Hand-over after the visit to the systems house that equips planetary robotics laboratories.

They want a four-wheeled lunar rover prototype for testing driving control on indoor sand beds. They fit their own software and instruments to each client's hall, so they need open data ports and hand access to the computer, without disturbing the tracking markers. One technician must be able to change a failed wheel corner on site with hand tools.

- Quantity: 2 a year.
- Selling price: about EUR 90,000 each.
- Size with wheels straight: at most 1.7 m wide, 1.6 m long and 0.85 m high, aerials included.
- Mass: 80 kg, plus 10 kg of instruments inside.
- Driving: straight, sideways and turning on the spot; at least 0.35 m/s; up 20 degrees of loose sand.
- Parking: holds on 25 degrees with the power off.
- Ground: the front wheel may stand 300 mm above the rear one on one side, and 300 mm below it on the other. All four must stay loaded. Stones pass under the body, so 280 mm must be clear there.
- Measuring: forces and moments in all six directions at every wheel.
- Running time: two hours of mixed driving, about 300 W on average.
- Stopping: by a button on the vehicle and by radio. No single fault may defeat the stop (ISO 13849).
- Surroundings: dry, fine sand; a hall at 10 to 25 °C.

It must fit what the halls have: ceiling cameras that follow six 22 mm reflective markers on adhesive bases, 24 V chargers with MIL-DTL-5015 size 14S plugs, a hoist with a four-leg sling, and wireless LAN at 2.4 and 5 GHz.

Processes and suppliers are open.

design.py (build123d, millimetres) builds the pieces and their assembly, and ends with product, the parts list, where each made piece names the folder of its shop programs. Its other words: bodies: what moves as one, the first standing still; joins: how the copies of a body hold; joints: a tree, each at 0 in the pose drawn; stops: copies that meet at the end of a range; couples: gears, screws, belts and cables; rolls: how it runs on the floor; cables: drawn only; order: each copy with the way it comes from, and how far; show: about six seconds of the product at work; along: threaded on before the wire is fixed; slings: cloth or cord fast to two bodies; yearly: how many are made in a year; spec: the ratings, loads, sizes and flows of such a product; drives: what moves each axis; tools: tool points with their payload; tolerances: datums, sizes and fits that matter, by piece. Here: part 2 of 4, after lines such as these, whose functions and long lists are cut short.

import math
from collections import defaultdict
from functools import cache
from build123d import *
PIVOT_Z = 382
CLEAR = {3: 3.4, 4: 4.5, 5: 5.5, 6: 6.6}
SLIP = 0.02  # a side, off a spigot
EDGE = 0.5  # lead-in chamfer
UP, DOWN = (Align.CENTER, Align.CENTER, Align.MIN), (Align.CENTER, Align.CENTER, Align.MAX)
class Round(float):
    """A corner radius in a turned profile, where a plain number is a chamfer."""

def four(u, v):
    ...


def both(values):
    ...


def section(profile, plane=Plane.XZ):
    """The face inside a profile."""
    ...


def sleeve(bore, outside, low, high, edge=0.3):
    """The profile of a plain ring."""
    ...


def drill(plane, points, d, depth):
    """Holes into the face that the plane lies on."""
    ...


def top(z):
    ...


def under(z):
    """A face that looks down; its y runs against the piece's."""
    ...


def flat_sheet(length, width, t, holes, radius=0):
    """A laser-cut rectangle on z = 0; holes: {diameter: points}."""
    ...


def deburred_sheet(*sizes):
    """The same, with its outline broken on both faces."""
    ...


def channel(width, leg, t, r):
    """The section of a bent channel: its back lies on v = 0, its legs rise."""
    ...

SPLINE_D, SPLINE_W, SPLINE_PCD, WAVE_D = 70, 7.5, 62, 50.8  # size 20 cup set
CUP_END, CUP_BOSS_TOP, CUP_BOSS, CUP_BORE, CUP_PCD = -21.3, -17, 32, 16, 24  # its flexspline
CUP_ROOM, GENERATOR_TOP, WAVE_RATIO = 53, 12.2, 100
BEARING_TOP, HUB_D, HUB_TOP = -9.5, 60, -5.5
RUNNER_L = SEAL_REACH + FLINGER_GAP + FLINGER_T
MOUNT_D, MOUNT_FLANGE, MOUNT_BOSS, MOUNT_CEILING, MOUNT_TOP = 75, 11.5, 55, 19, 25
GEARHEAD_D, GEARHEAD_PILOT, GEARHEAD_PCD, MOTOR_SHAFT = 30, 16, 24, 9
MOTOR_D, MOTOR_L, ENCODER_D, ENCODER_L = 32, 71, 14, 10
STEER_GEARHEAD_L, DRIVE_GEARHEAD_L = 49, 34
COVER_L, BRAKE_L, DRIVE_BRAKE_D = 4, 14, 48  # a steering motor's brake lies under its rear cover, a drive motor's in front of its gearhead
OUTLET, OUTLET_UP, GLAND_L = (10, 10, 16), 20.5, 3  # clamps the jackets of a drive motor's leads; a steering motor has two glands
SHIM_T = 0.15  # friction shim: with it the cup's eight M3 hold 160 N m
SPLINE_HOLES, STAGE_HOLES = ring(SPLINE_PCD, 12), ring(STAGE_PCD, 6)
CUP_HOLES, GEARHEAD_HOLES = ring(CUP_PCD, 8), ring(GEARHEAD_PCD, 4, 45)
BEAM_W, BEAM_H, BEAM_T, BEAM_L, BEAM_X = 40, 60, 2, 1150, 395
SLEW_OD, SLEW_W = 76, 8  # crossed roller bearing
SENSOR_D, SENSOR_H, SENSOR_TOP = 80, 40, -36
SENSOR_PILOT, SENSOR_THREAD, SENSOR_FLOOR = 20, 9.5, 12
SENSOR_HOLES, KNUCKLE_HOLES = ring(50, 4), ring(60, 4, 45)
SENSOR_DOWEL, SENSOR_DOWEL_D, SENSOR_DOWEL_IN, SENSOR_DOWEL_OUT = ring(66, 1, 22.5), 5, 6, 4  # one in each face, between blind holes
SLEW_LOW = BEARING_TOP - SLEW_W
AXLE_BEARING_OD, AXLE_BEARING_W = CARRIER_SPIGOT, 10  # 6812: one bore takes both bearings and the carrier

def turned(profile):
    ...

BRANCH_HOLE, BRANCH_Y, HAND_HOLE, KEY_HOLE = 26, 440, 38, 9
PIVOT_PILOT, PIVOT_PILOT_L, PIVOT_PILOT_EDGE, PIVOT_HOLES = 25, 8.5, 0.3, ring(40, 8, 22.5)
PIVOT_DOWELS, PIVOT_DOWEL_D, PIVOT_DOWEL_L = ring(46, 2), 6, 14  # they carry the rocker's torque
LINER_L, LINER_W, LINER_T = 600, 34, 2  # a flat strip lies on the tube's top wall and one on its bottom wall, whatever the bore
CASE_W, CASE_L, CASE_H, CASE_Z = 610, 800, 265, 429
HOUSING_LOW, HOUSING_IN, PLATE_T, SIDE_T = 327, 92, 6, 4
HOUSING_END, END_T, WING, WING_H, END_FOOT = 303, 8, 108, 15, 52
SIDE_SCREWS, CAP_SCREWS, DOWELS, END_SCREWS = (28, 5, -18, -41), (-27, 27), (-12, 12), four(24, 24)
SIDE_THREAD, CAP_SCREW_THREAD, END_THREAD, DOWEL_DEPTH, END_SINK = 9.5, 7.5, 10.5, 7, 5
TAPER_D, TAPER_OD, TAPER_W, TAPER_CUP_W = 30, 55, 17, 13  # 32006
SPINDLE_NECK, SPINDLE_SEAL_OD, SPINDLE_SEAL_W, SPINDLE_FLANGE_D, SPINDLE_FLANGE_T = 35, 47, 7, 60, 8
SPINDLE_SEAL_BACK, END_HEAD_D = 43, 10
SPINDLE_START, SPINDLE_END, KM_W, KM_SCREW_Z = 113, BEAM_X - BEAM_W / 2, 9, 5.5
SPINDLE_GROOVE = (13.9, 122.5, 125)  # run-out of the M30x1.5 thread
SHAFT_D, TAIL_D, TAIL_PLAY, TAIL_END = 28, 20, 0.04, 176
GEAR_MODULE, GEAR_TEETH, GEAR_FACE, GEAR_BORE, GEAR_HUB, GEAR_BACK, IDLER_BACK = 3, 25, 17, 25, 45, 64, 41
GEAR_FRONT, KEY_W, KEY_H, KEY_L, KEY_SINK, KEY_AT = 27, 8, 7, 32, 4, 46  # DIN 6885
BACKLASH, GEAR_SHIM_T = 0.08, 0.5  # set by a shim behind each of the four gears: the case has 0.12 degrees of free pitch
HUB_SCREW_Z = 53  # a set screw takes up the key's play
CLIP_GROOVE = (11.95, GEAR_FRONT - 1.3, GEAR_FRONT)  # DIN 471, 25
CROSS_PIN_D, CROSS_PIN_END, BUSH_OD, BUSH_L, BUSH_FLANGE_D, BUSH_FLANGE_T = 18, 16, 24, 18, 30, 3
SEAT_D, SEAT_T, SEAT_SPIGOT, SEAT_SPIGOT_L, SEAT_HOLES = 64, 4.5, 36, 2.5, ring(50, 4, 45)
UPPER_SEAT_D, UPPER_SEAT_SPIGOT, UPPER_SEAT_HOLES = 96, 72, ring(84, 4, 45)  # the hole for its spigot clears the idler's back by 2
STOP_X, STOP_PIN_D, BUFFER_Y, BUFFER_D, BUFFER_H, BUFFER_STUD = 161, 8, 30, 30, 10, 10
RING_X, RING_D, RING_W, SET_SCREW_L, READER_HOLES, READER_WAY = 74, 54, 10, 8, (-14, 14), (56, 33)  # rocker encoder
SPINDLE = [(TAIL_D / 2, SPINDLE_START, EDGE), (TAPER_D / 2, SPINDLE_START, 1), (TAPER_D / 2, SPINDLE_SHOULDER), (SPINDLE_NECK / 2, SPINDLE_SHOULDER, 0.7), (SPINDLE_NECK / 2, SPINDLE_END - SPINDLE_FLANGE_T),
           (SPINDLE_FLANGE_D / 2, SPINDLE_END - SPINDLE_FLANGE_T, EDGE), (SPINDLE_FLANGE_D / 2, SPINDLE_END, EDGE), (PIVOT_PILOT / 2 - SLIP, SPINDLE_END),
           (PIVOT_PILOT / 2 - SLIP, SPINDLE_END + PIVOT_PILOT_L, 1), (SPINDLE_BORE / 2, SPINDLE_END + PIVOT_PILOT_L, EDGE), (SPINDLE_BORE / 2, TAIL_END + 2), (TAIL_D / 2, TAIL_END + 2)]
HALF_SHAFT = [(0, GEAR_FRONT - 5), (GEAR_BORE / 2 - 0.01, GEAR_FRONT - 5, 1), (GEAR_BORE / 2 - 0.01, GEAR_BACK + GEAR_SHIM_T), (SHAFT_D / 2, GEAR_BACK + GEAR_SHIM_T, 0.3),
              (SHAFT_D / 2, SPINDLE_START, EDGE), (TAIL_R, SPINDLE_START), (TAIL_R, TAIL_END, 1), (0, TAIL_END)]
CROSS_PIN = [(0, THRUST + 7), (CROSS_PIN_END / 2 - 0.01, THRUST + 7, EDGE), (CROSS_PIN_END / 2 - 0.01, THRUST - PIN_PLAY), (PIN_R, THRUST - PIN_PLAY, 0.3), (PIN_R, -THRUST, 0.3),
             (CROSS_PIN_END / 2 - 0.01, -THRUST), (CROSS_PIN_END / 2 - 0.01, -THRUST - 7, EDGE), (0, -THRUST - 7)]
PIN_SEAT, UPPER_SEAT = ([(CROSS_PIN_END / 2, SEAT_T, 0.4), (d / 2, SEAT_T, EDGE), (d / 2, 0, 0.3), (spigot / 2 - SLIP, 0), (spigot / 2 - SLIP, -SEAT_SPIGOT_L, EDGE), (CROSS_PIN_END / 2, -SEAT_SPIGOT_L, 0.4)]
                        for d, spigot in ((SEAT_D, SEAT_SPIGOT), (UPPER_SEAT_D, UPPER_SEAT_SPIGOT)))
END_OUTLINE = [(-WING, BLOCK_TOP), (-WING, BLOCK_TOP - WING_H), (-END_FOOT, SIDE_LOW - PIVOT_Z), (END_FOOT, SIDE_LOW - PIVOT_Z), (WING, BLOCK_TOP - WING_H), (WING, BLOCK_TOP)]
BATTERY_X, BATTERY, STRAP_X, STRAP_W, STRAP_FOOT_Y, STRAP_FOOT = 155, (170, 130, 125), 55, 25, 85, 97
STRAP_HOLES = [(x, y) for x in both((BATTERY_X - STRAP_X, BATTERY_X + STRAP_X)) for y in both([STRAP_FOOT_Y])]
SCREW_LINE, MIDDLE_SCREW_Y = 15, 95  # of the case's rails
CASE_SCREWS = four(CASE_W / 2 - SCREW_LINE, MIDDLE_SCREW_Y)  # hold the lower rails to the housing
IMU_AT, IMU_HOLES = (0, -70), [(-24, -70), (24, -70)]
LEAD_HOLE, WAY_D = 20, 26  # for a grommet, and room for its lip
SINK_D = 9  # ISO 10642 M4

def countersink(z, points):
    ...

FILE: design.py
def make_end_plate():
    with BuildPart() as plate:
        with BuildSketch():
            Polygon(*END_OUTLINE, align=None)
        extrude(amount=END_T)
        drill(top(END_T), [(0, 0)], SPINDLE_SEAL_BACK, END_T)
        drill(top(END_T), [(0, 0)], SPINDLE_SEAL_OD, SPINDLE_SEAL_W)
        with Locations((0, 0, END_T)):
            Cone(SPINDLE_SEAL_OD / 2, SPINDLE_SEAL_OD / 2 + EDGE, EDGE, align=DOWN, mode=Mode.SUBTRACT)
        drill(top(END_T), END_SCREWS, CLEAR[5], END_T)
        drill(top(END_T), END_SCREWS, END_HEAD_D, END_SINK)
    return plate.part


def groove(r, start, end):
    return section([(r, start), (r + 10, start), (r + 10, end), (r, end)])


def make_pivot_spindle():
    with BuildPart() as spindle:
        revolve(section(SPINDLE), Axis.Z)
        revolve(groove(*SPINDLE_GROOVE), Axis.Z, mode=Mode.SUBTRACT)
        drill(Plane.ZX.offset(TAPER_D / 2), [(STOP_X, 0)], STOP_PIN_D, TAPER_D)
        drill(top(SPINDLE_END), PIVOT_HOLES, 5, SPINDLE_FLANGE_T)
        drill(top(SPINDLE_END), PIVOT_DOWELS, PIVOT_DOWEL_D, SPINDLE_FLANGE_T)
    return spindle.part


def make_half_shaft():
    with BuildPart() as shaft:
        revolve(section(HALF_SHAFT), Axis.Z)
        revolve(groove(*CLIP_GROOVE), Axis.Z, mode=Mode.SUBTRACT)
        with BuildSketch(Plane((0, GEAR_BORE / 2 - KEY_SINK, KEY_AT), x_dir=(0, 0, 1), z_dir=(0, 1, 0))):
            SlotOverall(KEY_L, KEY_W)
        extrude(amount=KEY_H, mode=Mode.SUBTRACT)
        drill(Plane.ZX.offset(TAPER_D / 2), [(STOP_X, 0)], STOP_PIN_D, TAPER_D)
    return shaft.part


def make_cross_pin():
    return turned(CROSS_PIN)


def pin_seat(profile, holes):
    with BuildPart() as seat:
        revolve(section(profile), Axis.Z)
        drill(top(SEAT_T), holes, CLEAR[4], SEAT_T)
        countersink(SEAT_T, holes)
    return seat.part


def make_pin_seat():
    return pin_seat(PIN_SEAT, SEAT_HOLES)


def make_upper_pin_seat():
    return pin_seat(UPPER_SEAT, UPPER_SEAT_HOLES)


# ---- Case: edge rails and corner pieces, with the panels flush in their rebates ----
SKIN, RIM_W, RIM_R, RAIL_W, RAIL_T, SEAM = 2, 8, 6, 22, 4, 0.25
CORNER_LEG, CORNER_H, REBATE_R, HOLLOW_R, PANEL_R = 46, 32, 3.2, 5.5, 3.5
CASE_MID, FLOOR_Z, LID_Z = CASE_Z + CASE_H / 2, CASE_Z + SKIN, CASE_Z + CASE_H
CORNER_WALL_HOLES, CORNER_LID_HOLES = [(26, SCREW_LINE), (40, SCREW_LINE), (SCREW_LINE, 26)], [(40, SCREW_LINE), (SCREW_LINE, 40)]
LONG_WALL, CROSS_WALL, LID_SIDE, FLOOR_SIDE, HATCH_SCREWS = both((0, 120, 240)), both((0, 130)), (-MIDDLE_SCREW_Y, MIDDLE_SCREW_Y, 260), both((160, 260)), both((0, 205))
RAILS = {"long": (CASE_L - 2 * (CORNER_LEG + SEAM), LONG_WALL, both(LID_SIDE + (160,))), "cross": (CASE_W - 2 * (CORNER_LEG + SEAM), CROSS_WALL, both(CROSS_WALL + HATCH_SCREWS)),
         "post": (CASE_H - 2 * (CORNER_H + SEAM), [0], [0])}  # length, holes for the wall, holes for the lid or floor
RAIL_IN = SKIN + RAIL_T
RAIL = [(0, 0, Round(RIM_R)), (RIM_W, 0), (RIM_W, SKIN), (RAIL_W, SKIN), (RAIL_W, RAIL_IN), (RAIL_IN, RAIL_IN, Round(2)), (RAIL_IN, RAIL_W), (SKIN, RAIL_W), (SKIN, RIM_W), (0, RIM_W)]
BULKHEAD_Y, BULKHEAD_LEG, BULKHEAD_SCREW = (-165, 146), 38, 24  # back of each web; the flanges face the middle
BULKHEAD_NOTCH, BULKHEAD_SIDE_Z, BULKHEAD_TOP_X, BULKHEAD_FLOOR_X = 23, both((0, 105)), both((0, 130, 260)), both((0, 200))
LID_SEAM, SEAM_ROW = 22, 8  # from the back of a web; from a seam to its screws
WINDOW, WINDOW_X = (250, 190, 25), 145
HATCH_SEAM, REAR_SEAM = BULKHEAD_Y[0] + LID_SEAM, BULKHEAD_Y[1] - LID_SEAM
HINGE_X, HINGE_L, HINGE_W, HINGE_T, HINGE_SCREW = both((90, 255)), 40, 26, 1, 13
HINGE_Z, HATCH_OPEN = 1.9, 110  # the pin above the lid; a strap holds the open hatch clear of the markers
FERRULE_HOLE, HATCH_LIFT = 5, 4.5  # the knurled screws are captive and serve as knobs; they draw back so far
STAY_STUD, STAY_W, STAY_T, STAY_TAB, STAY_BEND = (90, -260), 12, 1, 8, 10  # the strap runs from this stud to the side rail
HINGE_HOLES = [x + s * HINGE_SCREW for x in HINGE_X for s in (-1, 1)]
LID_PLUGS, LID_PLUG_HOLE, PORT_AT, PORT_HOLE = [(x, 245) for x in both((0, 215))], 25, (-200, 542), 52
MARKERS, MARKER_D = [(-278, 0), (0, 0), (278, 0), (-135, -95), (-274, 368), (274, 368)], 22
LOOM_Z, LOOM_D, LOOM_WALL_HOLE = 487, 33, 48
SPOUT_D, SPOUT_END, TIE_AT, LOOM_GRIP = 42, -14, -9.5, 1  # each grommet is tight on its loom, and a tie squeezes its spout and takes the pull
MOTOR_CABLE, SIGNAL_CABLE, LEAD, HEAVY_LEAD, COAX = 8, 6, 4, 7, 3
WRAP_T, POTTING_L = 0.8, 20  # in the grommet the loom is potted solid: that grips every cable and shuts the sand out
LOOM_POWER, LOOM_ENCODER, LOOM_SENSOR = (4.5, 4.5), (11.7, 3.3), (0, 11.2)  # the cables' places in the loom, sideways and up, mirrored both ways
LOOM_START, LOOM_BENDS = CASE_W / 2 + SPOUT_END, ((318, 60), (418, 32))  # the x of each bend's centre, and its radius
BRANCH_CABLES = {MOTOR_CABLE: 3.6, SIGNAL_CABLE: -3.9}  # along the beam from the middle of the branch hole
RADIO_Y, RADIO_Z, RADIO_HOLES = -266, 559, four(35, 74)
SHELF_Y, SHELF_Z, SHELF_W, SHELF_LEG, SHELF_SCREW_Z, SHELF_SCREWS = 271, 590, 110, 28, 573, both([35])
SERVO_X, SERVO_HOLES = both((36, 108, 180, 252)), [(-22, -35), (22, 35)]
# The switch panel: x across, height above ground
AERIALS = [(x, 623) for x in both((177, 257))]
STOP_AT, LEAD_AT, RECEIVER_AT, RECEIVER_HOLES = (-50, 643), (-5, 654), (70, 653), four(44, 9)
RECEIVER_BOX, RECEIVER_FLANGE, RECEIVER_SEAM, RECEIVER_BOSSES = (76, 38, 28), (100, 34, 2.5), 20, (23, 39, 4, 2)
LAMPS, POWER_SOCKETS, TOGGLES = ([(x, z) for x in both([offset])] for offset, z in ((101, 578), (101, 499), (56, 499)))
POWER_SOCKET_HOLES, SMALL_DATA, LARGE_DATA = four(11.5, 11.5), [(-220, 561)], [(-220, 499), (220, 499)]
# On the floor
COMPUTER_AT, COMPUTER, COMPUTER_HOLES = (-120, -250), (190, 100, 45), four(85, 35)
BOARD_AT, BOARD_L, BOARD_W, BOARD_T, BOARD_LIFT, BOARD_HOLES = (130, -250), 160, 120, 1.6, 10, four(75, 55) + [(0, y) for y in (-55, 0, 55)]
SAFETY_AT, SAFETY, SAFETY_HOLES = (180, 210), (114, 100, 23), [(-45, 0), (45, 0)]
CONTACTOR_AT, CONTACTOR_HOLES, FUSES_AT, FUSES_HOLES = (0, 215), [(-16, 0), (16, 0)], (0, 352), [(-90, 0), (90, 0)]


def shifted(points, origin):
    return [(x + origin[0], y + origin[1]) for x, y in points]


def by_corners(length, width, holes):
    return [p for u, v in holes for p in four(length / 2 - u, width / 2 - v)]


def rail(length, wall_holes, lid_holes):
    """Along z; the wall lies on its x = 0 side, the lid or floor on its y = 0 side."""
    with BuildPart() as bar:
        extrude(section(RAIL, Plane.XY), length / 2, both=True)
        drill(Plane.YZ.offset(RAIL_IN), [(SCREW_LINE, z) for z in wall_holes], 3, RAIL_T)
        drill(Plane.XZ.offset(-SKIN), [(SCREW_LINE, z) for z in lid_holes], 3, RAIL_T)
    return bar.part


def make_long_rail():
    return rail(*RAILS["long"])


def make_cross_rail():
    return rail(*RAILS["cross"])


def make_case_post():
    return rail(*RAILS["post"])


def make_case_corner():
    """The case's outer corner is the origin; z runs along the post."""
    with BuildPart() as corner:
        Box(CORNER_LEG, CORNER_LEG, CORNER_H, align=Align.MIN)
        fillet([e for e in corner.edges() if sum(abs(c) < 1e-6 for c in e.center()) == 2], RIM_R)
        for plane, holes in ((Plane.XY, CORNER_LID_HOLES), (Plane.YZ, CORNER_WALL_HOLES), (Plane.ZX, [p[::-1] for p in CORNER_WALL_HOLES])):
            with BuildSketch(plane):
                with Locations((RIM_W, RIM_W)):
                    RectangleRounded(2 * CORNER_LEG, 2 * CORNER_LEG, REBATE_R, align=Align.MIN)
            extrude(amount=SKIN, mode=Mode.SUBTRACT)
            drill(plane.offset(RAIL_IN), holes, 3, RAIL_T)
        with BuildSketch(top(RAIL_IN)):
            with Locations((RAIL_IN, RAIL_IN)):
                RectangleRounded(2 * CORNER_LEG, 2 * CORNER_LEG, HOLLOW_R, align=Align.MIN)
        extrude(amount=CORNER_H, mode=Mode.SUBTRACT)
    return corner.part


def wall_screws(length, along):
    rails = [(u, s * (CASE_H / 2 - SCREW_LINE)) for u in along for s in (-1, 1)]
    return rails + [(u, 0) for u in both([length / 2 - SCREW_LINE])] + by_corners(length, CASE_H, CORNER_WALL_HOLES)


def on_wall(points):
    return shifted(points, (0, -CASE_MID))


INSET = 2 * (RIM_W + SEAM)
BULKHEAD_SCREW_Y = (BULKHEAD_Y[0] + BULKHEAD_SCREW, BULKHEAD_Y[1] - BULKHEAD_SCREW)
SIDE_WALL_SCREWS = wall_screws(CASE_L, LONG_WALL)
BULKHEAD_WALL_SCREWS = [(y, z) for y in BULKHEAD_SCREW_Y for z in BULKHEAD_SIDE_Z]
SHELF_WALL_SCREWS = on_wall([(SHELF_Y + y, SHELF_SCREW_Z) for y in SHELF_SCREWS])
RADIO_SCREWS = on_wall(shifted(RADIO_HOLES, (RADIO_Y, RADIO_Z)))
END_WALL_SCREWS = wall_screws(CASE_W, CROSS_WALL)
RECEIVER_SCREWS = on_wall(shifted(RECEIVER_HOLES, RECEIVER_AT))
SOCKET_SCREWS = on_wall([p for at in POWER_SOCKETS for p in shifted(POWER_SOCKET_HOLES, at)])
LID_X, LID_Y = both([CASE_W / 2 - SCREW_LINE]), CASE_L / 2 - SCREW_LINE
FLOOR_SCREWS = [(x, y) for x in LID_X for y in FLOOR_SIDE] + [(x, s * LID_Y) for x in CROSS_WALL for s in (-1, 1)] + by_corners(CASE_W, CASE_L, CORNER_LID_HOLES)
FLOOR_BULKHEAD_SCREWS = [(x, y) for x in BULKHEAD_FLOOR_X for y in BULKHEAD_SCREW_Y]
UNIT_SCREWS = shifted(COMPUTER_HOLES, COMPUTER_AT) + shifted(CONTACTOR_HOLES, CONTACTOR_AT) + shifted(FUSES_HOLES, FUSES_AT) + shifted(SAFETY_HOLES, SAFETY_AT)
STANDOFFS = shifted(BOARD_HOLES, BOARD_AT)
MIDDLE_LID_SCREWS = [(x, y) for x in LID_X for y in LID_SIDE[:2]] + [(x, REAR_SEAM - SEAM_ROW) for x in BULKHEAD_TOP_X]
REAR_LID_SCREWS = ([(x, LID_SIDE[2]) for x in LID_X] + [(x, LID_Y) for x in CROSS_WALL] + [(x, REAR_SEAM + SEAM_ROW) for x in BULKHEAD_TOP_X]
                   + [p for p in by_corners(CASE_W, CASE_L, CORNER_LID_HOLES) if p[1] > 0])
HATCH_LOCKS, HINGE_ROWS = [(x, -LID_Y) for x in HATCH_SCREWS], [[(x, HATCH_SEAM + y) for x in HINGE_HOLES] for y in both([SEAM_ROW])]
LID_SPANS = {"hatch": (INSET / 2 - CASE_L / 2, HATCH_SEAM - SEAM), "middle": (HATCH_SEAM + SEAM, REAR_SEAM - SEAM), "rear": (REAR_SEAM + SEAM, CASE_L / 2 - INSET / 2)}
LID_MID = {name: sum(span) / 2 for name, span in LID_SPANS.items()}


def lid(name, holes):
    start, end = LID_SPANS[name]
    return CASE_W - INSET, end - start, SKIN, {d: shifted(points, (0, -LID_MID[name])) for d, points in holes.items()}, PANEL_R


SIDE_WALL = (CASE_L - INSET, CASE_H - INSET, SKIN, {CLEAR[3]: SIDE_WALL_SCREWS + BULKHEAD_WALL_SCREWS + SHELF_WALL_SCREWS + RADIO_SCREWS, LOOM_WALL_HOLE: on_wall([(0, LOOM_Z)])}, PANEL_R)
REAR_WALL = (CASE_W - INSET, CASE_H - INSET, SKIN, {CLEAR[3]: END_WALL_SCREWS, PORT_HOLE: on_wall([PORT_AT])}, PANEL_R)
SWITCH_PANEL = (CASE_W - INSET, CASE_H - INSET, SKIN, {CLEAR[3]: END_WALL_SCREWS + SOCKET_SCREWS, CLEAR[4]: RECEIVER_SCREWS, 6.5: on_wall(AERIALS), 16.2: on_wall([STOP_AT]), LEAD_HOLE: on_wall([LEAD_AT]),
                                                       22.3: on_wall(LAMPS + POWER_SOCKETS), 12.2: on_wall(TOGGLES), 20.3: on_wall(SMALL_DATA), 27.3: on_wall(LARGE_DATA)}, PANEL_R)
FLOOR = (CASE_W - INSET, CASE_L - INSET, SKIN, {CLEAR[3]: FLOOR_SCREWS + CASE_SCREWS + FLOOR_BULKHEAD_SCREWS + STANDOFFS + IMU_HOLES + UNIT_SCREWS, CLEAR[5]: STRAP_HOLES, UPPER_SEAT_D + 2: [(0, 0)], LEAD_HOLE: [READER_WAY]}, PANEL_R)
HATCH = lid("hatch", {CLEAR[3]: HINGE_ROWS[0], FERRULE_HOLE: HATCH_LOCKS, 3: [STAY_STUD]})
MIDDLE_LID = lid("middle", {CLEAR[3]: MIDDLE_LID_SCREWS + HINGE_ROWS[1]})
REAR_LID = lid("rear", {CLEAR[3]: REAR_LID_SCREWS, LID_PLUG_HOLE: LID_PLUGS})


def make_side_wall():
    return deburred_sheet(*SIDE_WALL)


def make_rear_wall():
    return deburred_sheet(*REAR_WALL)


def make_switch_panel():
    return deburred_sheet(*SWITCH_PANEL)


def make_floor():
    return deburred_sheet(*FLOOR)


def make_hatch():
    return deburred_sheet(*HATCH)


def make_middle_lid():
    return deburred_sheet(*MIDDLE_LID)


def make_rear_lid():
    return deburred_sheet(*REAR_LID)


INNER_W, INNER_H = CASE_W - 2 * SKIN, CASE_H - 2 * SKIN
BULKHEAD_FLANGES = (CASE_W - 2 * BULKHEAD_NOTCH, CASE_H - 2 * BULKHEAD_NOTCH + 2)  # lengths of the top and the side flanges
CLINCH_HOLE, NUT_ROOM = 4.2, 10  # M3 self-clinching nut; room for the hatch's nuts to swing
FRONT_TOP_HOLES = {CLINCH_HOLE: [(x, LID_SEAM + SEAM_ROW) for x in HINGE_HOLES], NUT_ROOM: [(x, LID_SEAM - SEAM_ROW) for x in HINGE_HOLES]}
REAR_TOP_HOLES = {CLINCH_HOLE: [(x, LID_SEAM + s * SEAM_ROW) for x in BULKHEAD_TOP_X for s in (-1, 1)]}


def bulkhead(top_holes):
    """The web lies on z = 0 with y up."""
    with BuildPart() as sheet:
        extrude(section(channel(INNER_H, BULKHEAD_LEG, SKIN, SKIN), Plane.YZ), BULKHEAD_FLANGES[0] / 2, both=True)
        extrude(section(channel(INNER_W, BULKHEAD_LEG, SKIN, SKIN), Plane.XZ), BULKHEAD_FLANGES[1] / 2, both=True)
        with BuildSketch():
            with Locations(*[(x, 0) for x in both([WINDOW_X])]):
                RectangleRounded(*WINDOW)
        extrude(amount=SKIN, mode=Mode.SUBTRACT)
        for d, points in top_holes.items():
            drill(Plane.XZ.offset(SKIN - INNER_H / 2), points, d, SKIN)
        drill(Plane.XZ.offset(INNER_H / 2), [(x, BULKHEAD_SCREW) for x in BULKHEAD_FLOOR_X], CLINCH_HOLE, SKIN)
        for x in (INNER_W / 2, SKIN - INNER_W / 2):
            drill(Plane.YZ.offset(x), [(y, BULKHEAD_SCREW) for y in BULKHEAD_SIDE_Z], CLINCH_HOLE, SKIN)
    return sheet.part


def make_front_bulkhead():
    return bulkhead(FRONT_TOP_HOLES)


def make_rear_bulkhead():
    return bulkhead(REAR_TOP_HOLES)


SHELF_T = 3  # spreads the drives' heat
SERVO_SCREWS = [(x + u, v) for x in SERVO_X for u, v in SERVO_HOLES]


def make_drive_shelf():
    """Drawn upside down: the drives stand on z = 0."""
    with BuildPart() as shelf:
        extrude(section(channel(INNER_W, SHELF_LEG, SHELF_T, SHELF_T)), SHELF_W / 2, both=True)
        drill(top(SHELF_T), [(x, -y) for x, y in SERVO_SCREWS], 3, SHELF_T)
        for x in (INNER_W / 2, SHELF_T - INNER_W / 2):
            drill(Plane.YZ.offset(x), [(y, SHELF_Z - SHELF_SCREW_Z) for y in SHELF_SCREWS], 3, SHELF_T)
    return shelf.part


PAD_L, PAD_T, BATTERY_LIFT = 120, 5, 3.5  # the straps squeeze the foam under each battery by 30%
STRAP_IN, STRAP_WAIST = BATTERY[1] / 2 + 0.5, 2
STRAP_H = BATTERY_LIFT + BATTERY[2] - STRAP_WAIST


def make_battery_strap():
    r, big, out = Round(SKIN), Round(2 * SKIN), STRAP_IN + SKIN
    half = [(STRAP_IN, STRAP_H, r), (STRAP_IN, 0, big), (STRAP_FOOT, 0), (STRAP_FOOT, SKIN), (out, SKIN, r), (out, STRAP_H + SKIN, big)]
    with BuildPart() as strap:
        extrude(section(half + [(-u, *rest) for u, *rest in half[::-1]]), STRAP_W / 2, both=True)
        drill(top(SKIN), [(u, 0) for u in both([STRAP_FOOT_Y])], CLEAR[5], SKIN)
    return strap.part


# Headers of the power board: name, place of the middle, JST series, poles. Two are alike only where their pins are, so no lead fits where it would do harm
HEADER_PITCH, BOARD_R = {"VH": 3.96, "XH": 2.5, "PH": 2}, 3
HEADERS = {"battery": ((-58, 45), "VH", 2), "main": ((-58, -45), "VH", 3), "main lamp": ((-44, -45), "PH", 3), "drive": ((-30, -45), "XH", 3), "stop": ((-13, -45), "XH", 4),
           "drive lamp": ((14, -45), "XH", 2), "receiver": ((52, -45), "XH", 6), "computer": ((-36, 45), "VH", 6), "left radio": ((-12, 45), "PH", 2), "right radio": ((11, 45), "PH", 2),
           "servos": ((26, 45), "XH", 5), "bus": ((41, 45), "XH", 2), "coil": ((57, 45), "VH", 4), "safety": ((32, 0), "VH", 10)}


def make_power_board():
    return flat_sheet(BOARD_L, BOARD_W, BOARD_T, {3.2: BOARD_HOLES}, BOARD_R)


# ---- Bought pieces, modelled simply ----
CAP_HEADS = {3: (5.5, 2.5), 4: (7, 3), 5: (8.5, 4), 6: (10, 5)}  # ISO 4762: head, key
BUTTON_HEADS = {3: (5.7, 2), 4: (7.6, 2.5), 5: (9.5, 3), 8: (14, 5)}  # ISO 7380: head, key
SCREW_STANDARDS = {"Cap": "ISO4762", "Button": "ISO7380", "Countersunk": "ISO10642"}


@cache
def make_screw(kind, m, length):
    tip = [(0, -length), (m / 2, -length, min(0.12 * m, 0.6))]
    if kind == "Cap":
        (d, key), height = CAP_HEADS[m], m
        head = [(m / 2, 0), (d / 2, 0), (d / 2, m, 0.08 * m)]
    elif kind == "Button":
        (d, key), height = BUTTON_HEADS[m], 0.55 * m
        head = [(m / 2, 0), (d / 2, 0), (d / 2, 0.08 * m), (0.37 * d, 0.42 * m), (0.62 * key, height)]
    else:
        key, height = 2.5, 0
        head = [(m / 2, (m - SINK_D) / 2), (SINK_D / 2, 0)]
    with BuildPart() as screw:
        revolve(section([*tip, *head, (0, height)]), Axis.Z)
        with BuildSketch(top(height)):
            RegularPolygon(key / 2, 6, major_radius=False)
        extrude(amount=-0.42 * m, mode=Mode.SUBTRACT)
    return screw.part


def hex_nut(bore, flats, height):
    r, edge = 0.58 * flats, min(0.062 * flats, height / 4)
    with BuildPart() as nut:
        with BuildSketch():
            RegularPolygon(flats / 2, 6, major_radius=False)
        extrude(amount=height)
        revolve(section([(bore / 2, 0), (r, 0, edge), (r, height, edge), (bore / 2, height)]), Axis.Z, mode=Mode.INTERSECT)
    return nut.part


def make_clinch_nut():
    return turned([(1.5, -0.9), (CLINCH_HOLE / 2, -0.9), (CLINCH_HOLE / 2, 0), (3.15, 0), (3.15, 1.5), (1.5, 1.5)])


def make_rivet():
    grip = BEAM_T + LINER_T
    return turned([(0, 0.8), (2, 0.8), (3.1, 0.25), (3.1, 0), (1.6, 0), (1.6, -grip), (2.25, -grip - 0.1), (1.7, -grip - 3), (0, -grip - 3)])


def make_set_screw():
    with BuildPart() as screw:
        revolve(section([(0, 0), (2, 0, 0.3), (2, -SET_SCREW_L, 0.7), (0, -SET_SCREW_L)]), Axis.Z)
        with BuildSketch():
            RegularPolygon(1, 6, major_radius=False)
        extrude(amount=-2.5, mode=Mode.SUBTRACT)
    return screw.part


def make_pin(d, length):
    return turned([(0, 0), (d / 2, 0, d / 10), (d / 2, length, d / 10), (0, length)])


def make_lip_seal(bore, outside, w):
    """Its back, with the dust lip, lies on z = 0."""
    r, h = bore / 2, (outside - bore) / 2
    return turned([(r, 0), (r + h, 0, 0.3), (r + h, w, 0.4), (r + 0.72 * h, w), (r + 0.72 * h, 0.3 * w), (r + 0.42 * h, 0.3 * w), (r + 0.42 * h, 0.9 * w), (r + 0.2 * h, 0.9 * w), (r, 0.7 * w),
                   (r + 0.2 * h, 0.25 * w), (r, 0.08 * w)])


def make_slew_ring(outer):
    p, v, c = (HUB_D + SLEW_OD) / 4, 2, SLEW_W / 2
    if outer:
        return turned([(p + 0.5, 0), (SLEW_OD / 2, 0, 0.4), (SLEW_OD / 2, SLEW_W, 0.4), (p + 0.5, SLEW_W), (p + 0.5, c + v - 0.45), (p + v + 0.05, c), (p + 0.5, c - v + 0.45)])
    return turned([(HUB_D / 2, 0, 0.4), (p - 0.5, 0), (p - 0.5, c - v), (p, c - v), (p + v, c), (p, c + v), (p - 0.5, c + v), (p - 0.5, SLEW_W), (HUB_D / 2, SLEW_W, 0.4)])


def make_axle_ring(outer):
    """The row of balls is drawn as one ridge on the inner ring."""
    w, c = AXLE_BEARING_W, AXLE_BEARING_W / 2
    if outer:
        return turned([(36.2, 0), (AXLE_BEARING_OD / 2, 0, 0.4), (AXLE_BEARING_OD / 2, w, 0.4), (36.2, w), (36.2, c + 2.1), (37.3, c + 1), (37.3, c - 1), (36.2, c - 2.1)])
    return turned([(HUB_D / 2, 0, 0.4), (32.8, 0), (32.8, 1), (36.1, 1), (36.1, c - 2.1), (37.25, c - 0.95), (37.25, c + 0.95), (36.1, c + 2.1), (36.1, w - 1), (32.8, w - 1), (32.8, w), (HUB_D / 2, w, 0.4)])


def make_taper_ring(outer):
    """The outer ring's back lies on z = 0; the rollers are drawn as one cone on the inner ring."""
    race = lambda z: 22 + 0.287 * z
    if outer:
        return turned([(race(0) + 0.04, 0), (TAPER_OD / 2, 0, 0.8), (TAPER_OD / 2, TAPER_CUP_W), (race(TAPER_CUP_W) + 0.04, TAPER_CUP_W)])
    return turned([(TAPER_D / 2, 0, 0.4), (17.5, 0), (17.5, 2), (race(2), 2), (race(13), 13), (21, 14), (21, TAPER_W), (TAPER_D / 2, TAPER_W, 0.8)])


KM_SCREW = Rot(0, 0, 45) * Pos(TAPER_D / 2, 0, KM_SCREW_Z) * Rot(0, 90, 0)  # the tip of its locking screw


def make_spindle_nut():
    with BuildPart() as nut:  # KMK 6
        revolve(section([(TAPER_D / 2, 0), (19, 0), (22.5, 2), (22.5, KM_W), (TAPER_D / 2, KM_W)]), Axis.Z)
        with PolarLocations(22.5, 4):
            Box(4, 5, KM_W, align=UP, mode=Mode.SUBTRACT)
        drill(Plane(KM_SCREW).offset(SET_SCREW_L), [(0, 0)], 4, SET_SCREW_L + 1)
    return nut.part


def make_circular_spline():
    with BuildPart() as spline:  # its fine teeth are drawn as a smooth face
        revolve(section([(0.501 * WAVE_D, 0), (SPLINE_D / 2, 0, 0.7), (SPLINE_D / 2, SPLINE_W, 0.7), (0.501 * WAVE_D, SPLINE_W)]), Axis.Z)
        drill(top(SPLINE_W), SPLINE_HOLES, 3.5, SPLINE_W)
    return spline.part

def make_flexspline():
    r, t, b = 0.4965 * WAVE_D, 0.6, CUP_BOSS / 2
    with BuildPart() as cup:
        revolve(section([(CUP_BORE / 2, CUP_END), (b, CUP_END), (b, CUP_END + t / 2), (r - t / 2, CUP_END + t / 2, 2), (r - t / 2, -t), (r, 0), (r, SPLINE_W), (r - 1.5 * t, SPLINE_W),
                         (r - 1.5 * t, CUP_END + 1.5 * t, 1.7), (b, CUP_END + 1.5 * t), (b, CUP_BOSS_TOP), (CUP_BORE / 2, CUP_BOSS_TOP)]), Axis.Z)
        drill(top(CUP_BOSS_TOP), CUP_HOLES, 3.5, CUP_BOSS_TOP - CUP_END)
    return cup.part


def make_friction_shim():
    with BuildPart() as shim:
        Cylinder(CUP_BOSS / 2, SHIM_T, align=UP)
        drill(top(SHIM_T), [(0, 0)], CUP_BORE + 0.2, SHIM_T)
        drill(top(SHIM_T), CUP_HOLES, 3.5, SHIM_T)
    return shim.part


def make_wave_generator():
    r, w = 0.475 * WAVE_D, SPLINE_W - 0.3
    with BuildPart() as plug:
        revolve(section([(MOTOR_SHAFT / 2, 0), (r, 0), (r, w), (r - 1.8, w), (r - 1.8, w - 1), (r - 4.8, w - 1), (r - 4.8, w), (10.45, w), (10.45, GENERATOR_TOP), (MOTOR_SHAFT / 2, GENERATOR_TOP)]), Axis.Z)
        Box(3, MOTOR_SHAFT / 2 + 1.4, GENERATOR_TOP, align=(Align.CENTER, Align.MIN, Align.MIN), mode=Mode.SUBTRACT)
    return plug.part


STEER_MOTOR_END, DRIVE_MOTOR_END = (MOUNT_TOP + gearhead + MOTOR_L for gearhead in (STEER_GEARHEAD_L, DRIVE_GEARHEAD_L))
STEER_BRAKE_FACE, DRIVE_BRAKE_TOP, SHAFT_TOP = STEER_MOTOR_END - COVER_L - BRAKE_L, MOUNT_TOP + BRAKE_L, MOUNT_TOP + 20
SHAFT_ROOM = 6.05
GLANDS = [(MOTOR_D / 2, STEER_MOTOR_END - 6, 10), (ENCODER_D / 2, STEER_MOTOR_END + 5, 8)]  # motor and encoder lead: radius of the face, height, diameter


MOTOR_PILOT = [(SHAFT_ROOM, MOUNT_TOP - 3), (GEARHEAD_PILOT / 2 - 0.01, MOUNT_TOP - 3, 0.3), (GEARHEAD_PILOT / 2 - 0.01, MOUNT_TOP)]


def gearhead(face, length):
    """In the stage's coordinates: from the gearhead's face to its seam with the motor."""
    seam = MOUNT_TOP + length
    return [(GEARHEAD_D / 2, face, 0.3), (GEARHEAD_D / 2, seam), (MOTOR_D / 2, seam, 0.8)]


def motor_rear(end):
    """Rear cover and encoder cap."""
    seam, r = end - COVER_L, MOTOR_D / 2
    return [(r, seam - 0.4), (r - 0.4, seam), (r, seam + 0.4), (r, end, 1), (ENCODER_D / 2 - 1, end), (ENCODER_D / 2 - 1, end + ENCODER_L - 3), (ENCODER_D / 2, end + ENCODER_L - 3),
            (ENCODER_D / 2, end + ENCODER_L, 0.5), (0, end + ENCODER_L)]


def make_steering_motor():
    with BuildPart() as motor:
        revolve(section([(0, SHAFT_TOP), (SHAFT_ROOM, SHAFT_TOP), *MOTOR_PILOT, *gearhead(MOUNT_TOP, STEER_GEARHEAD_L), (MOTOR_D / 2, STEER_BRAKE_FACE), (0, STEER_BRAKE_FACE)]), Axis.Z)
        drill(under(MOUNT_TOP), GEARHEAD_HOLES, 3, 8)
    return motor.part


def make_steering_brake():
    """The rear of a steering motor: brake, cover and encoder. The leads leave toward -y."""
    with BuildPart() as brake:
        revolve(section([(0, STEER_BRAKE_FACE), (MOTOR_D / 2, STEER_BRAKE_FACE), *motor_rear(STEER_MOTOR_END)]), Axis.Z)
        for r, z, d in GLANDS:
            with Locations(Location((0, 0, z), (90, 0, 0))):
                Cylinder(d / 2, r + GLAND_L, align=UP)
    return brake.part


def make_drive_motor():
    """Gearhead, motor and encoder, with the outlet of the leads on top. The motor fills its can."""
    with BuildPart() as motor:
        revolve(section([(0, SHAFT_TOP), (SHAFT_ROOM, SHAFT_TOP), (SHAFT_ROOM, DRIVE_BRAKE_TOP), *gearhead(DRIVE_BRAKE_TOP, DRIVE_GEARHEAD_L), *motor_rear(DRIVE_MOTOR_END)]), Axis.Z)
        with Locations((0, 0.5 - OUTLET_UP, DRIVE_MOTOR_END - 1)):
            Box(*OUTLET, align=DOWN)
    return motor.part


def make_drive_brake():
    """The front of a drive motor, inside the knuckle: it grips the gearhead's output shaft."""
    r = DRIVE_BRAKE_D / 2
    with BuildPart() as brake:
        revolve(section([*MOTOR_PILOT, (r, MOUNT_TOP, EDGE), (r, DRIVE_BRAKE_TOP, EDGE), (SHAFT_ROOM, DRIVE_BRAKE_TOP)]), Axis.Z)
        drill(under(MOUNT_TOP), GEARHEAD_HOLES, 3, 8)
    return brake.part


def make_gearmotor_shaft():
    with BuildPart() as shaft:
        revolve(section([(2, 0.3), (MOTOR_SHAFT / 2, 0.3, 0.4), (MOTOR_SHAFT / 2, GENERATOR_TOP), (6, GENERATOR_TOP), (6, SHAFT_TOP - 0.05), (0, SHAFT_TOP - 0.05), (0, 9), (2, 9)]), Axis.Z)
        with Locations((0, MOTOR_SHAFT / 2 - 0.3, 6.5)):
            Box(3, 3, 10)  # its key
    return shaft.part


def make_force_sensor():
    """In the steering stage's coordinates."""
    r, low, seam = SENSOR_D / 2, SENSOR_TOP - SENSOR_H, SENSOR_TOP - SENSOR_H / 2
    with BuildPart() as sensor:
        revolve(section([(0, SENSOR_TOP + 4), (CUP_BORE / 2 - SLIP, SENSOR_TOP + 4, EDGE), (CUP_BORE / 2 - SLIP, SENSOR_TOP), (r, SENSOR_TOP, EDGE), (r, seam + 0.5), (r - 0.5, seam), (r, seam - 0.5),
                         (r, low + 7), (r - 1, low + 7), (r - 1, low + 6), (r, low + 6), (r, low, EDGE), (SENSOR_PILOT / 2 - SLIP, low), (SENSOR_PILOT / 2 - SLIP, low - 4, EDGE), (0, low - 4)]), Axis.Z)
        drill(under(low), SENSOR_HOLES, CLEAR[5], SENSOR_H)
        drill(under(low), SENSOR_HOLES, 9.5, SENSOR_H - SENSOR_FLOOR)
        drill(under(low), KNUCKLE_HOLES, 5, 11)
        for z in (SENSOR_TOP, low + SENSOR_DOWEL_IN):
            drill(top(z), SENSOR_DOWEL, SENSOR_DOWEL_D, SENSOR_DOWEL_IN)
        with Locations(Location((1 - r, 0, SENSOR_TOP - 12), (0, -90, 0))):
            Cylinder(5, 9, align=UP)  # cable outlet
    return sensor.part


def mitre_gear(back, bore):
    """Straight teeth on a 45 degree cone with its apex at the origin, and a gap on -y."""
    m, pitch_r, c = GEAR_MODULE, GEAR_MODULE * GEAR_TEETH / 2, math.sqrt(0.5)
    cone = pitch_r / c  # cone distance, and the pitch radius of the spur gear that the back cone unrolls to
    toe, angle = 1 - GEAR_FACE / cone, math.radians(20)
    involute = lambda a: math.tan(a) - a
    gap = lambda q: (math.pi * m / 2 + BACKLASH / 2) / (2 * cone) - involute(angle) + involute(math.acos(min(1, cone * math.cos(angle) / q)))
    heel = lambda q, a: Vector(q * math.sin(a), -q * math.cos(a) * c, 2 * pitch_r - q * math.cos(a) * c)
    radii = [cone + m * k for k in (-1.25, -0.8, -0.3, 0.2, 0.7, 1.3)]
    outline = [heel(q, -gap(q)) for q in radii] + [heel(q, gap(q)) for q in radii[::-1]]
    cutter = Solid.make_loft([Wire.make_polygon([p * f for p in outline]) for f in (toe - 0.1, 1.08)], ruled=True)
    tip, root = (pitch_r + m * c, pitch_r - m * c), (pitch_r - (IDLER_BACK - pitch_r), IDLER_BACK)
    hub = [(GEAR_HUB / 2, IDLER_BACK), (GEAR_HUB / 2, back, 1)] if back > IDLER_BACK else []
    with BuildPart() as gear:
        revolve(section([(bore / 2, GEAR_FRONT, EDGE), (2 * pitch_r * toe - GEAR_FRONT - 1, GEAR_FRONT), (tip[0] * toe, tip[1] * toe), tip, root, *hub, (bore / 2, back, EDGE)]), Axis.Z)
        add([Rot(0, 0, 360 * k / GEAR_TEETH) * cutter for k in range(GEAR_TEETH)], mode=Mode.SUBTRACT)
        if hub:
            Box(KEY_W, bore / 2 + 3.3, back, align=(Align.CENTER, Align.MIN, Align.MIN), mode=Mode.SUBTRACT)
            drill(Plane.ZX.offset(GEAR_HUB / 2), [(HUB_SCREW_Z, 0)], 4, (GEAR_HUB - bore) / 2)
    return gear.part


def make_key():
    with BuildPart() as key:
        with BuildSketch():
            SlotOverall(KEY_L, KEY_W)
        extrude(amount=KEY_H)
    return key.part


def make_circlip():
    r = CLIP_GROOVE[0]
    with BuildPart() as clip:
        with BuildSketch():
            Circle(r + 3)
            with Locations((0, -r - 2)):
                RectangleRounded(12, 5, 1)
            Circle(r, mode=Mode.SUBTRACT)
            Rectangle(3.6, 2 * r, align=(Align.CENTER, Align.MAX), mode=Mode.SUBTRACT)
        extrude(amount=1.2)
    return clip.part


def make_idler_bush():
    r = CROSS_PIN_D / 2
    return turned([(r, BUSH_FLANGE_T, 0.6), (BUSH_FLANGE_D / 2, BUSH_FLANGE_T), (BUSH_FLANGE_D / 2, 0), (BUSH_OD / 2, 0), (BUSH_OD / 2, BUSH_FLANGE_T - BUSH_L, 0.6), (r, BUSH_FLANGE_T - BUSH_L, 0.6)])


def make_buffer():
    return turned([(0, BUFFER_H), (BUFFER_D / 2, BUFFER_H, Round(1)), (BUFFER_D / 2, 0), (4, 0), (4, -BUFFER_STUD, 0.6), (0, -BUFFER_STUD)])


READER_H = PIVOT_Z - HOUSING_LOW - PLATE_T - RING_D / 2 - 0.5


def make_encoder_ring():
    with BuildPart() as wheel:
        revolve(section(sleeve(SHAFT_D, RING_D, 0, RING_W)), Axis.Z)
        drill(Plane.ZX.offset(RING_D / 2), [(RING_W / 2, 0)], 4, RING_D / 2)
    return wheel.part


def make_ring_reader():
    with BuildPart() as reader:
        Box(14, 40, READER_H, align=UP)
        drill(under(0), [(0, y) for y in READER_HOLES], 3, 8)
    return reader.part


def make_eye_bolt():
    with BuildPart() as bolt:  # JIS B 1168
        revolve(section([(0, -15), (4, -15, 0.6), (4, 0), (8, 0), (8, 4), (2, 8.5), (0, 8.5)]), Axis.Z)
        with Locations(Location((0, 0, 21), (0, 90, 0))):
            Torus(13.2, 3.1)
    return bolt.part


def make_grommet(hole, outside, bore):
    """The sheet's outer face lies on z = 0; without a bore it is a domed blind plug."""
    r, lip = bore / 2, hole / 2 + 2
    crown = [(r, 3, Round(1)), (outside / 2, 3, Round(2))] if bore else [(0, 4.5), (outside / 4, 4.5, Round(outside / 2)), (outside / 2, 1.2)]
    return turned([*crown, (outside / 2, 0), (hole / 2, 0), (hole / 2, -SKIN), (lip, -SKIN), (lip - 2.5, -SKIN - 2.5), (r, -SKIN - 2.5)])


def make_loom_grommet():
    with BuildPart() as grommet:
        add(make_grommet(LOOM_WALL_HOLE, 58, LOOM_D - LOOM_GRIP))
        revolve(section(sleeve(LOOM_D - LOOM_GRIP, SPOUT_D, SPOUT_END, -SKIN)), Axis.Z)
    return grommet.part


def loom_line():
    """The middle of the right loom as (x, z, fall in degrees): out of the wall, down a slope over the beam, and round into it on the rocker's axis."""
    (x0, r0), (x1, r1) = LOOM_BENDS
    a, b = Vector(x0, LOOM_Z - r0), Vector(x1, PIVOT_Z + r1)
    slope = math.degrees(math.atan2(a.Y - b.Y, b.X - a.X) + math.asin((r0 - r1) / (b - a).length))
    on_bend = lambda c, r, fall: (c.X + r * math.sin(math.radians(fall)), c.Y + r * math.cos(math.radians(fall)), fall)
    return [(LOOM_START, LOOM_Z, 0), on_bend(a, r0, 0), on_bend(a, r0, slope), *[on_bend(b, r1, slope + (180 - slope) * k / 4) for k in range(5)]]


def make_loom_wrap():
    """In the rover's x and z."""
    start, bend, slope, curl, _, crown, _, end = [p[:2] for p in loom_line()]
    with BuildPart() as wrap:
        with BuildLine(Plane.XZ) as path:
            Line(start, bend)
            RadiusArc(bend, slope, LOOM_BENDS[0][1])
            Line(slope, curl)
            ThreePointArc(curl, crown, end)
        with BuildSketch(Plane.YZ.offset(LOOM_START)):
            with Locations((0, LOOM_Z)):
                Circle(LOOM_D / 2)
                Circle(LOOM_D / 2 - WRAP_T, mode=Mode.SUBTRACT)
        sweep(path=path.line)
    return wrap.part


def make_loom_potting():
    with BuildPart() as plug:
        Cylinder(LOOM_D / 2 - WRAP_T, POTTING_L, align=UP)
        for at, d in ((LOOM_POWER, MOTOR_CABLE), (LOOM_ENCODER, SIGNAL_CABLE), (LOOM_SENSOR, SIGNAL_CABLE)):
            drill(top(POTTING_L), set(four(*at)), d, POTTING_L)
    return plug.part


SPRING_PIN_D = 8  # nominal diameter: that of the drilled hole
SPRING_PIN_L = 40  # length
SPRING_PIN_WALL = 1.5  # wall thickness
SPRING_PIN_CHAMFER = 1.8  # length of the tapered ends
SPRING_PIN_SLOT = 0.96  # slot width, fitted


def make_spring_pin_pin():
    with BuildPart() as pin:
        with Locations((0, 0, -SPRING_PIN_L / 2)):
            Cylinder(SPRING_PIN_D / 2, SPRING_PIN_L)
            chamfer(pin.edges().filter_by(GeomType.CIRCLE), SPRING_PIN_CHAMFER, 0.5 * SPRING_PIN_WALL)
            Cylinder(SPRING_PIN_D / 2 - SPRING_PIN_WALL, SPRING_PIN_L, mode=Mode.SUBTRACT)
        with Locations((0, -SPRING_PIN_D / 2, -SPRING_PIN_L / 2)):
            Box(SPRING_PIN_SLOT, SPRING_PIN_D, SPRING_PIN_L, mode=Mode.SUBTRACT)
    return pin.part


def make_edge_grommet(hole):
    """The tube's outer face lies on z = 0."""
    r, lip = hole / 2, 1.5
    return turned([(r - 2, lip, Round(0.7)), (r + 2, lip, Round(0.7)), (r + 2, 0), (r, 0), (r, -BEAM_T), (r + 2, -BEAM_T), (r + 0.5, -BEAM_T - lip), (r - 2, -BEAM_T - lip, Round(0.7))])


def make_branch_grommet():
    """As fitted: it grips the two cables of a steering motor."""
    with BuildPart() as grommet:
        add(make_edge_grommet(BRANCH_HOLE))
        Cylinder(BRANCH_HOLE / 2 - 1, BEAM_T + 1, align=DOWN)
        for d, x in BRANCH_CABLES.items():
            drill(top(0), [(x, 0)], d, BEAM_T + 1)
    return grommet.part


# A corner's three hanging cables pack into 14.6, so the clip's liner and their jackets share a squeeze of 0.8 a side.
CLIP_D, CLIP_W, CLIP_T, CLIP_LINER, CLIP_BEND, CLIP_HOLE, CLIP_SCREW, CLIP_END, CLIP_RUN, CLIP_ARC, CLIP_WIDE = 13, 12, 0.8, 1.5, 1.5, 5.3, 14, 20, 6.21, 290, 14.4  # rubber-lined P-clip
CLIP_AXIS, CLIP_LEGS = CLIP_D / 2 + CLIP_LINER + CLIP_T, 2 * CLIP_T + 0.2


def make_clip_band():
    """The lower leg lies on z = 0, the cables run along y, and the screw is at +x."""
    r, bend, upper = CLIP_AXIS - CLIP_T / 2, CLIP_BEND + CLIP_T / 2, CLIP_LEGS - CLIP_T / 2
    fall = math.degrees(math.asin((CLIP_AXIS - upper - bend) / (r + bend)))
    knee = (r + bend) * math.cos(math.radians(fall))
    with BuildPart() as band:
        with BuildLine(Plane.XZ) as path:
            Line((CLIP_END, CLIP_T / 2), (0, CLIP_T / 2))
            CenterArc((0, CLIP_AXIS), r, -90, -270 - fall)
            CenterArc((knee, upper + bend), bend, 180 - fall, 90 + fall)
            Line((knee, upper), (CLIP_END, upper))
        with BuildSketch(Plane((CLIP_END, 0, CLIP_T / 2), x_dir=(0, 1, 0), z_dir=(-1, 0, 0))):
            Rectangle(CLIP_W, CLIP_T)
        sweep(path=path.line)
        drill(top(CLIP_LEGS), [(CLIP_SCREW, 0)], CLIP_HOLE, CLIP_LEGS)
        fillet(band.edges().filter_by(Axis.Z).group_by(Axis.X)[-1], 0.4 * CLIP_W)
    return band.part


def make_clip_liner():
    with BuildPart() as liner:
        with BuildSketch(Plane.YZ) as lips:
            with Locations((0, CLIP_LINER / 2)):
                Rectangle(CLIP_WIDE, 2 * CLIP_T + CLIP_LINER)
            with Locations((0, CLIP_T / 2)):
                Rectangle(CLIP_W + 0.1, CLIP_T + 0.1, mode=Mode.SUBTRACT)
            with Locations((0, -0.5)):
                Rectangle(CLIP_W - 4, 1.2, mode=Mode.SUBTRACT)
        extrude(amount=CLIP_RUN)
        revolve(lips.sketch, axis=Axis((0, 0, CLIP_AXIS), (0, 1, 0)), revolution_arc=CLIP_ARC)
        split(bisect_by=Plane.XY)
    return liner.part


CONNECTORS, NOSE_L = {"Power": (14, 23, 1, 2), "Signal": (11, 20, 1, 2), "Sensor": (11, 20, 2, 1.2)}, 8  # in line: diameter, length of each half, and number and width of its keys


def make_connector(kind, plug):
    """The halves meet on z = 0; the plug lies above, and its keyed nose reaches into the socket."""
    (d, length, keys, key_w), side = CONNECTORS[kind], 1 if plug else -1
    with BuildPart() as half:
        revolve(section([(0, 0), (d / 2, 0, 0.5), (d / 2, side * 0.6 * length), (d / 2 - 2, side * length), (0, side * length)]), Axis.Z)
        with BuildSketch():
            Circle(d / 2 - 2.5)
            with PolarLocations(0, keys):
                Rectangle(d / 2 - 1.5, key_w, align=(Align.MIN, Align.CENTER))
        extrude(amount=-NOSE_L, mode=Mode.ADD if plug else Mode.SUBTRACT)
    return half.part


CABLE_TIE_BUNDLE = 41  # drawn 0.5 a side into the grommet's spout
CABLE_TIE_W = 4.8  # strap width
CABLE_TIE_T = 1.3  # strap thickness
CABLE_TIE_HEAD_L = 8  # head length, along the strap
CABLE_TIE_HEAD_W = 7.9  # width over all, across the head or its screw eye
CABLE_TIE_HEAD_H = 5.6  # head height, outward from the bundle
CABLE_TIE_HOLE = 0  # screw hole in the eye, 0 without one
CABLE_TIE_EYE_T = 0  # thickness of the eye, 0 without one


def make_cable_tie_tie():
    r = CABLE_TIE_BUNDLE / 2
    with BuildPart() as tie:
        with Locations((-r - CABLE_TIE_T / 2, 0, -r - CABLE_TIE_HEAD_H / 2)):
            Box(CABLE_TIE_HEAD_L, CABLE_TIE_HEAD_W, CABLE_TIE_HEAD_H)
            fillet(tie.edges().filter_by(Axis.Z), CABLE_TIE_HEAD_L / 5)
            fillet(tie.faces().sort_by(Axis.Z)[0].edges(), CABLE_TIE_T / 3)
            Box(CABLE_TIE_T * 2, CABLE_TIE_W + 0.6, CABLE_TIE_HEAD_H, mode=Mode.SUBTRACT)  # the slot for the tail
            Box(CABLE_TIE_T, CABLE_TIE_W, CABLE_TIE_HEAD_H)  # the tail, cut flush
        with BuildSketch(Plane.XZ):  # the strap leaves the head sideways and comes back down into it
            Circle(r + CABLE_TIE_T)
            with Locations((-(r + CABLE_TIE_T) / 2, -(r + CABLE_TIE_T) / 2)):
                Rectangle(r + CABLE_TIE_T, r + CABLE_TIE_T)
            Circle(r, mode=Mode.SUBTRACT)
            with Locations((-r / 2, -r / 2)):
                Rectangle(r, r, mode=Mode.SUBTRACT)
        extrude(amount=CABLE_TIE_W / 2, both=True)
        if CABLE_TIE_HOLE:  # the screw eye below the head, its back flush with the head's side, so that the tail runs along the wall
            with BuildSketch(Plane((-r - CABLE_TIE_T / 2 - CABLE_TIE_HEAD_L / 2, 0, -r - CABLE_TIE_HEAD_H - CABLE_TIE_HOLE), (0, 1, 0), (1, 0, 0))):
                Circle(CABLE_TIE_HOLE)
                with Locations((0, CABLE_TIE_HOLE / 2 + 0.5)):
                    Rectangle(1.4 * CABLE_TIE_HOLE, CABLE_TIE_HOLE + 1)
                Circle(CABLE_TIE_HOLE / 2, mode=Mode.SUBTRACT)
            extrude(amount=CABLE_TIE_EYE_T)
    return tie.part


TIE_Z, TIE_EYE_D = (SLEW_LOW - RUNNER_L + SENSOR_TOP) / 2, 6
TIE_EYE = (SENSOR_D + TIE_EYE_D) / 2 + 1.5 * CABLE_TIE_T


def make_sensor_tie():
    # The tie round the steering hub and the small one that lashes the sensor's cable to it are drawn as one
    r = SENSOR_D / 2
    with BuildPart() as tie:
        Cylinder(r + CABLE_TIE_T, CABLE_TIE_W)
        with Locations(Rot(0, 0, 60) * Pos(-r - CABLE_TIE_HEAD_H / 2, 0)):
            Box(CABLE_TIE_HEAD_H, CABLE_TIE_HEAD_L, CABLE_TIE_HEAD_W)
        Cylinder(r, 2 * CABLE_TIE_HEAD_W, mode=Mode.SUBTRACT)
        with BuildSketch(Plane.XZ):
            with Locations((-TIE_EYE, 0)):
                Circle(TIE_EYE_D / 2 + CABLE_TIE_T)
                Circle(TIE_EYE_D / 2, mode=Mode.SUBTRACT)
        extrude(amount=CABLE_TIE_W / 2, both=True)
    return tie.part


def make_marker():
    with BuildPart() as marker:
        revolve(section([(0, 0), (7, 0), (7, 1.5), (3, 2.5), (3, 7), (0, 7)]), Axis.Z)
        with Locations((0, 0, 4 + MARKER_D / 2)):
            Sphere(MARKER_D / 2)
    return marker.part


def make_hatch_screw():
    with BuildPart() as screw:
        revolve(section([(0, -6), (1.5, -6, 0.4), (1.5, 0.5), (2.3, 0.5), (2.3, 2), (1.7, 2), (1.7, 9), (5.5, 9, 0.5), (5.5, 17, 1), (0, 17)]), Axis.Z)
        with Locations((0, 0, 13)):
            with PolarLocations(5.7, 12):
                Cylinder(0.6, 8, mode=Mode.SUBTRACT)
    return screw.part


def make_ferrule():
    """Clinched in the hatch; its lip catches the screw's collar."""
    r, lip = FERRULE_HOLE / 2, 2 + HATCH_LIFT
    return turned([(1.6, 0.1 - SKIN), (r, 0.1 - SKIN, 0.3), (r, 0), (5, 0), (5, 1.5), (3.2, 3), (3.2, 8.5), (1.75, 8.5), (1.75, lip), (2.4, lip), (2.4, 0.5), (1.6, 0.5)])


def make_stay_stud():
    return turned([(0, 0), (1.5, 0), (1.5, 8, 0.4), (0, 8)])


def make_hatch_strap():
    """Webbing in the rover's x and z, as it hangs in the shut case; it comes taut at the hatch's open angle."""
    (x0, y), x1, hinge = STAY_STUD, LID_X[1], Vector(0, HATCH_SEAM, LID_Z + HINGE_Z)
    z0, z1 = LID_Z - SKIN, LID_Z - RAIL_IN
    start, end = Vector(x0 + STAY_TAB, y, z0), Vector(x1 - 2 * STAY_TAB - 2, y, z1)
    taut = (hinge + (start - hinge).rotate(Axis.X, -HATCH_OPEN) - end).length
    low = round((z0 + z1 + end.X - start.X - taut - (4 - math.pi) * STAY_BEND) / 2)
    line = [(x0 - STAY_TAB, z0), (start.X, z0), (start.X, low, Round(STAY_BEND)), (end.X, low, Round(STAY_BEND)), (end.X, z1), (x1 + STAY_TAB - 2, z1)]
    below = [(x + u * STAY_T, z - STAY_T, *[Round(r + STAY_T) for r in bend]) for (x, z, *bend), u in zip(line, (0, -1, -1, 1, 1, 0))]
    with BuildPart() as strap:
        extrude(section(line + below[::-1]), STAY_W / 2, both=True)
        drill(top(z0), [(x0, 0), (x1, 0)], CLEAR[3], RAIL_IN)
    return strap.part


def make_hinge_leaf(middle):
    """The leaf lies toward +y; one has the middle knuckle and the pin, the other the two outer knuckles."""
    with BuildPart() as leaf:
        with Locations((0, 2.3, 0)):
            Box(HINGE_L, HINGE_W / 2 - 2.3, HINGE_T, align=(Align.CENTER, Align.MIN, Align.MIN))
        for x, length in [(0, 15.8)] if middle else [(-14, 12), (14, 12)]:
            with Locations((x, 0, 0)):
                Box(length, 3, HINGE_T, align=(Align.CENTER, Align.MIN, Align.MIN))
            with Locations(Location((x, 0, HINGE_Z), (0, 90, 0))):
                Cylinder(1.85, length)
        with Locations(Location((0, 0, HINGE_Z), (0, 90, 0))):
            Cylinder(0.8 if middle else 0.85, HINGE_L, mode=Mode.ADD if middle else Mode.SUBTRACT)
        drill(top(HINGE_T), [(x, SEAM_ROW) for x in both([HINGE_SCREW])], CLEAR[3], HINGE_T)
    return leaf.part


# Panel fittings: the panel's face lies on z = 0, y is up.
MOUTH = 8


def make_panel_body(collar, height, thread, pitch, depth):
    mouth = [(0, height - MOUTH), (thread / 2 - 3, height - MOUTH), (thread / 2 - 3, height)]  # takes the lens, head or cap
    return turned([*mouth, (collar / 2, height, 0.6), (collar / 2, 0), (thread / 2, 0), (thread / 2, -12), (thread / 2 - pitch, -12), (thread / 2 - pitch, -depth, 0.5), (0, -depth)])


def make_stop_head():
    return turned([(0, 5 - MOUTH), (5, 5 - MOUTH), (5, 5), (7, 5), (7, 12), (15, 12, 1), (15, 27, Round(5)), (0, 27)])


def make_lamp_lens():
    return turned([(0, 6 - MOUTH), (8, 6 - MOUTH), (8, 6), (13.5, 6), (13.5, 14, Round(3.5)), (0, 14)])


def make_data_cap(d, plug):
    with BuildPart() as cap:
        revolve(section([(0, -2), (plug / 2, -2, 0.5), (plug / 2, 4), (d / 2, 4), (d / 2, 8, Round(1.5)), (0, 8)]), Axis.Z)
        with BuildSketch(Plane.YZ):  # its tether
            with Locations((-d / 2 - 13, 9.5)):
                Ellipse(14.5, 8, rotation=-14)
                Ellipse(13, 6.5, rotation=-14, mode=Mode.SUBTRACT)
            with Locations((-d / 2 - 3, 0)):
                Rectangle(20, 8.4, mode=Mode.SUBTRACT, align=(Align.MIN, Align.CENTER))
        extrude(amount=2.5, both=True)
    return cap.part


def make_power_socket():
    with BuildPart() as socket:  # MIL-DTL-5015, shell 14S
        with BuildSketch():
            RectangleRounded(30, 30, 3)
        extrude(amount=3)
        revolve(section([(0, 14), (11, 14), (11, 0), (9.5, 0), (9.5, -16), (0, -16)]), Axis.Z)
        drill(top(3), POWER_SOCKET_HOLES, 3.2, 3)
    return socket.part


def make_socket_cap():
    with BuildPart() as cap:
        revolve(section([(11, 6), (13, 6, 0.5), (13, 18, 1.5), (3, 18), (3, 21, 1), (0, 21), (0, 14), (11, 14)]), Axis.Z)
        with Locations((0, 0, 11)):
            with PolarLocations(13.3, 16):
                Cylinder(0.8, 10, mode=Mode.SUBTRACT)
    return cap.part
